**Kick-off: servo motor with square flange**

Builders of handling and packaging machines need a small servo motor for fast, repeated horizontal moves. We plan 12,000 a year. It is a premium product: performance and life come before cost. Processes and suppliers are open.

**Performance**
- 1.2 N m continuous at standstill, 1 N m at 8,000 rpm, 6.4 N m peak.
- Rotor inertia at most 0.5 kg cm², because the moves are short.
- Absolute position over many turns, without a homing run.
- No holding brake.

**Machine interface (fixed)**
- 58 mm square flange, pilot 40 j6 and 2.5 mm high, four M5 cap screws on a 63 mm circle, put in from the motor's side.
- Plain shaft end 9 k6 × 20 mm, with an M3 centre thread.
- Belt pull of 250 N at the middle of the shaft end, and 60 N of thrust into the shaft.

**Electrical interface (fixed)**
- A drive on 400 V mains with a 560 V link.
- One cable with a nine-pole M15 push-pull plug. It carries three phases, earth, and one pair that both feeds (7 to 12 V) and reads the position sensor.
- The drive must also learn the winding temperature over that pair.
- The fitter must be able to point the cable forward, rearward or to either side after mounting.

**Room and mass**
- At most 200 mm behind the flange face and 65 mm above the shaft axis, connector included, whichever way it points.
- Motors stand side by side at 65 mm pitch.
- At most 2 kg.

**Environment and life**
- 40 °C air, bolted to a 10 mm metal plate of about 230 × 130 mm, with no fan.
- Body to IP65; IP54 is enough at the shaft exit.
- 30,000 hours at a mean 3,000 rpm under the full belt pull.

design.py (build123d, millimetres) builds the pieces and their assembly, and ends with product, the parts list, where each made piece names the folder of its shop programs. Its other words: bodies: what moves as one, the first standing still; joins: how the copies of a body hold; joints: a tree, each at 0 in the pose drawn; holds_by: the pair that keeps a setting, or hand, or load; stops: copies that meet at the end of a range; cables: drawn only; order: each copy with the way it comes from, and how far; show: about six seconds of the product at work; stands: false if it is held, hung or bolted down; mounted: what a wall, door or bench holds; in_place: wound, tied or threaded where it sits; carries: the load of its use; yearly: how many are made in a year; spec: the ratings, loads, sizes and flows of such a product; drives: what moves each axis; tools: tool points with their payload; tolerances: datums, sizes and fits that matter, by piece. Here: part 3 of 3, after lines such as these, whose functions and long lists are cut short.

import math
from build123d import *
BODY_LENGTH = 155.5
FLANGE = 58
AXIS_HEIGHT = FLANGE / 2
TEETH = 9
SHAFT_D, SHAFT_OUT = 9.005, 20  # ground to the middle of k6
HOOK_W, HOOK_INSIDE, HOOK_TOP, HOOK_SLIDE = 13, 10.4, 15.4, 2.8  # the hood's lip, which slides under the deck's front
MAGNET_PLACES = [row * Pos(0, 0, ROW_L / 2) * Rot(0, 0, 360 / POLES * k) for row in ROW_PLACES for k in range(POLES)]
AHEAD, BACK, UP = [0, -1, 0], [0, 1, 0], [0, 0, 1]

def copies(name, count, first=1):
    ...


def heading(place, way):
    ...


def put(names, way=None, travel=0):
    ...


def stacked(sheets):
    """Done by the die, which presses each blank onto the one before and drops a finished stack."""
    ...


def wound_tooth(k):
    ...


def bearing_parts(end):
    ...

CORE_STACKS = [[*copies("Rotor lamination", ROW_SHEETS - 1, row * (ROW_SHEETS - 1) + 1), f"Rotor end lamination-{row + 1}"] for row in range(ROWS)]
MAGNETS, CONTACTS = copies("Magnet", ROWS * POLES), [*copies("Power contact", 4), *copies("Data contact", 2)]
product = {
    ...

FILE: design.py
    "order": [
        put("Stator housing-1"),
        {"group": "stator", "steps": [
            wound_tooth(0), put("@tooth 1"),
            *[step for k in range(1, TEETH) for step in (wound_tooth(k), put(f"@tooth {k + 1}", BACK, 85))],
            {"group": "board", "steps": [put("Interconnect board-1"), put("Phase socket-1", BACK, 5)]}, put("@board", BACK, 10), put("Temperature sensor-1", BACK, 10)]},
        put("@stator", BACK, 95),
        {"put": ["Potting-1"], "in_place": "poured"},
        put("Locating pin-1", AHEAD, 8), put("Locating pin-2", BACK, 8),
        {"group": "rear end", "steps": [put("Rear housing-1"), put("O-ring-2", AHEAD, 8), put("Shim-1", AHEAD, 15), put("Wave washer-1", AHEAD, 15)]},
        put("@rear end", BACK, 20),
        {"group": "front end", "steps": [
            put("Front flange-1"), put(bearing_parts("Front"), AHEAD, 25),
            put("Circlip-1", AHEAD, 15), put("O-ring-1", BACK, 15),
            {"group": "rotor", "steps": [
                put("Shaft-1"), put("Balance ring-1", BACK, 110),
                *[step for row, stack in enumerate(CORE_STACKS) for step in ({"group": f"core {row + 1}", "steps": stacked(stack)}, put(f"@core {row + 1}", BACK, 110))],
                put("Balance ring-2", BACK, 45),
                *[put(magnet, heading(place, (1, 0, 0)), 8) for magnet, place in zip(MAGNETS, MAGNET_PLACES)],
                {"put": ["Retaining band-1"], "in_place": "wound"},
                put(bearing_parts("Rear"), BACK, 30)]},
            put("@rotor", BACK, 45)]},
        put("@front end", AHEAD, 130),
        put(copies("Tie bolt", 4), AHEAD, 130),
        put("Lead bush-1", UP, 8), put("Connector gasket-1", UP, 5), put(["Connector base-1", "Connector swivel-1", "Swivel O-ring-1"], UP, 15),
        put(copies("Connector screw", 4), UP, 25), put("Hood O-ring-1", UP, 5),
        # The hood is wired on the bench. Its leads end in the phase plug, the data plug and the earth terminal, which drop through the swivel's bore one after the other.
        {"group": "hood", "steps": [
            put("Connector hood-1"), put("Connector nose-1", AHEAD, 12),
            {"group": "insert", "steps": [put(["Connector insert-1", "Earth clip-1"]), put(CONTACTS, BACK, 25)]}, put("@insert", AHEAD, 25)]},
        {"put": ["@hood"], "path": [[0, -HOOK_SLIDE, 0], [0, 0, 15]]}, put("Hood screw-1", UP, 20),
        put("Phase plug-1", BACK, 45), put("Earth terminal-1", BACK, 40), put("Lock washer-1", BACK, 40), put("Earth screw-1", BACK, 45),
        put(["Encoder body-1", "Encoder hub-1", "Encoder tether-1", "Encoder board-1", *copies("Encoder socket", 2)], BACK, 35),
        put("Encoder screw-1", BACK, 35), put(copies("Tether screw", 2), BACK, 35), put(copies("Encoder plug", 2), BACK, 15),
        {"group": "cover", "steps": [put("Rear cover-1"), put("O-ring-3", AHEAD, 8)]},
        put("@cover", BACK, 12), put(copies("Cover screw", 4), BACK, 12),
        put("Warning label-1", UP, 5), put("Rating label-1", [1, 0, 0], 5),
    ],
    "show": [
        {"move": {"swivel": 180}, "seconds": 1.2}, {"move": {"shaft": 1080}, "seconds": 1.8},
        {"move": {"shaft": 990}, "seconds": 0.5}, {"move": {"shaft": 0}, "seconds": 1.5}, {"move": {"swivel": 0}, "seconds": 1.2},
    ],
    "carries": [{"on": ["Shaft-1"], "newtons": 250}],
    "stands": False,
    "mounted": ["Front flange-1"],
    "spec": {
        "size": [FLANGE, BODY_LENGTH + SHAFT_OUT, 84], "grams": 1700, "volts": 400, "watts": 840, "ip": 65,  # IP65 is the body's, and the plain shaft's exit is IP54
        "mates": [["Front flange-1", "PCD 63"], ["Shaft-1", "M3"]],
        "loads": [{"joint": "shaft", "newton_metres": 6.4}, {"on": "Shaft-1", "newtons": 60, "way": BACK, "at": [0, -SHAFT_OUT, AXIS_HEIGHT]}],
    },
}
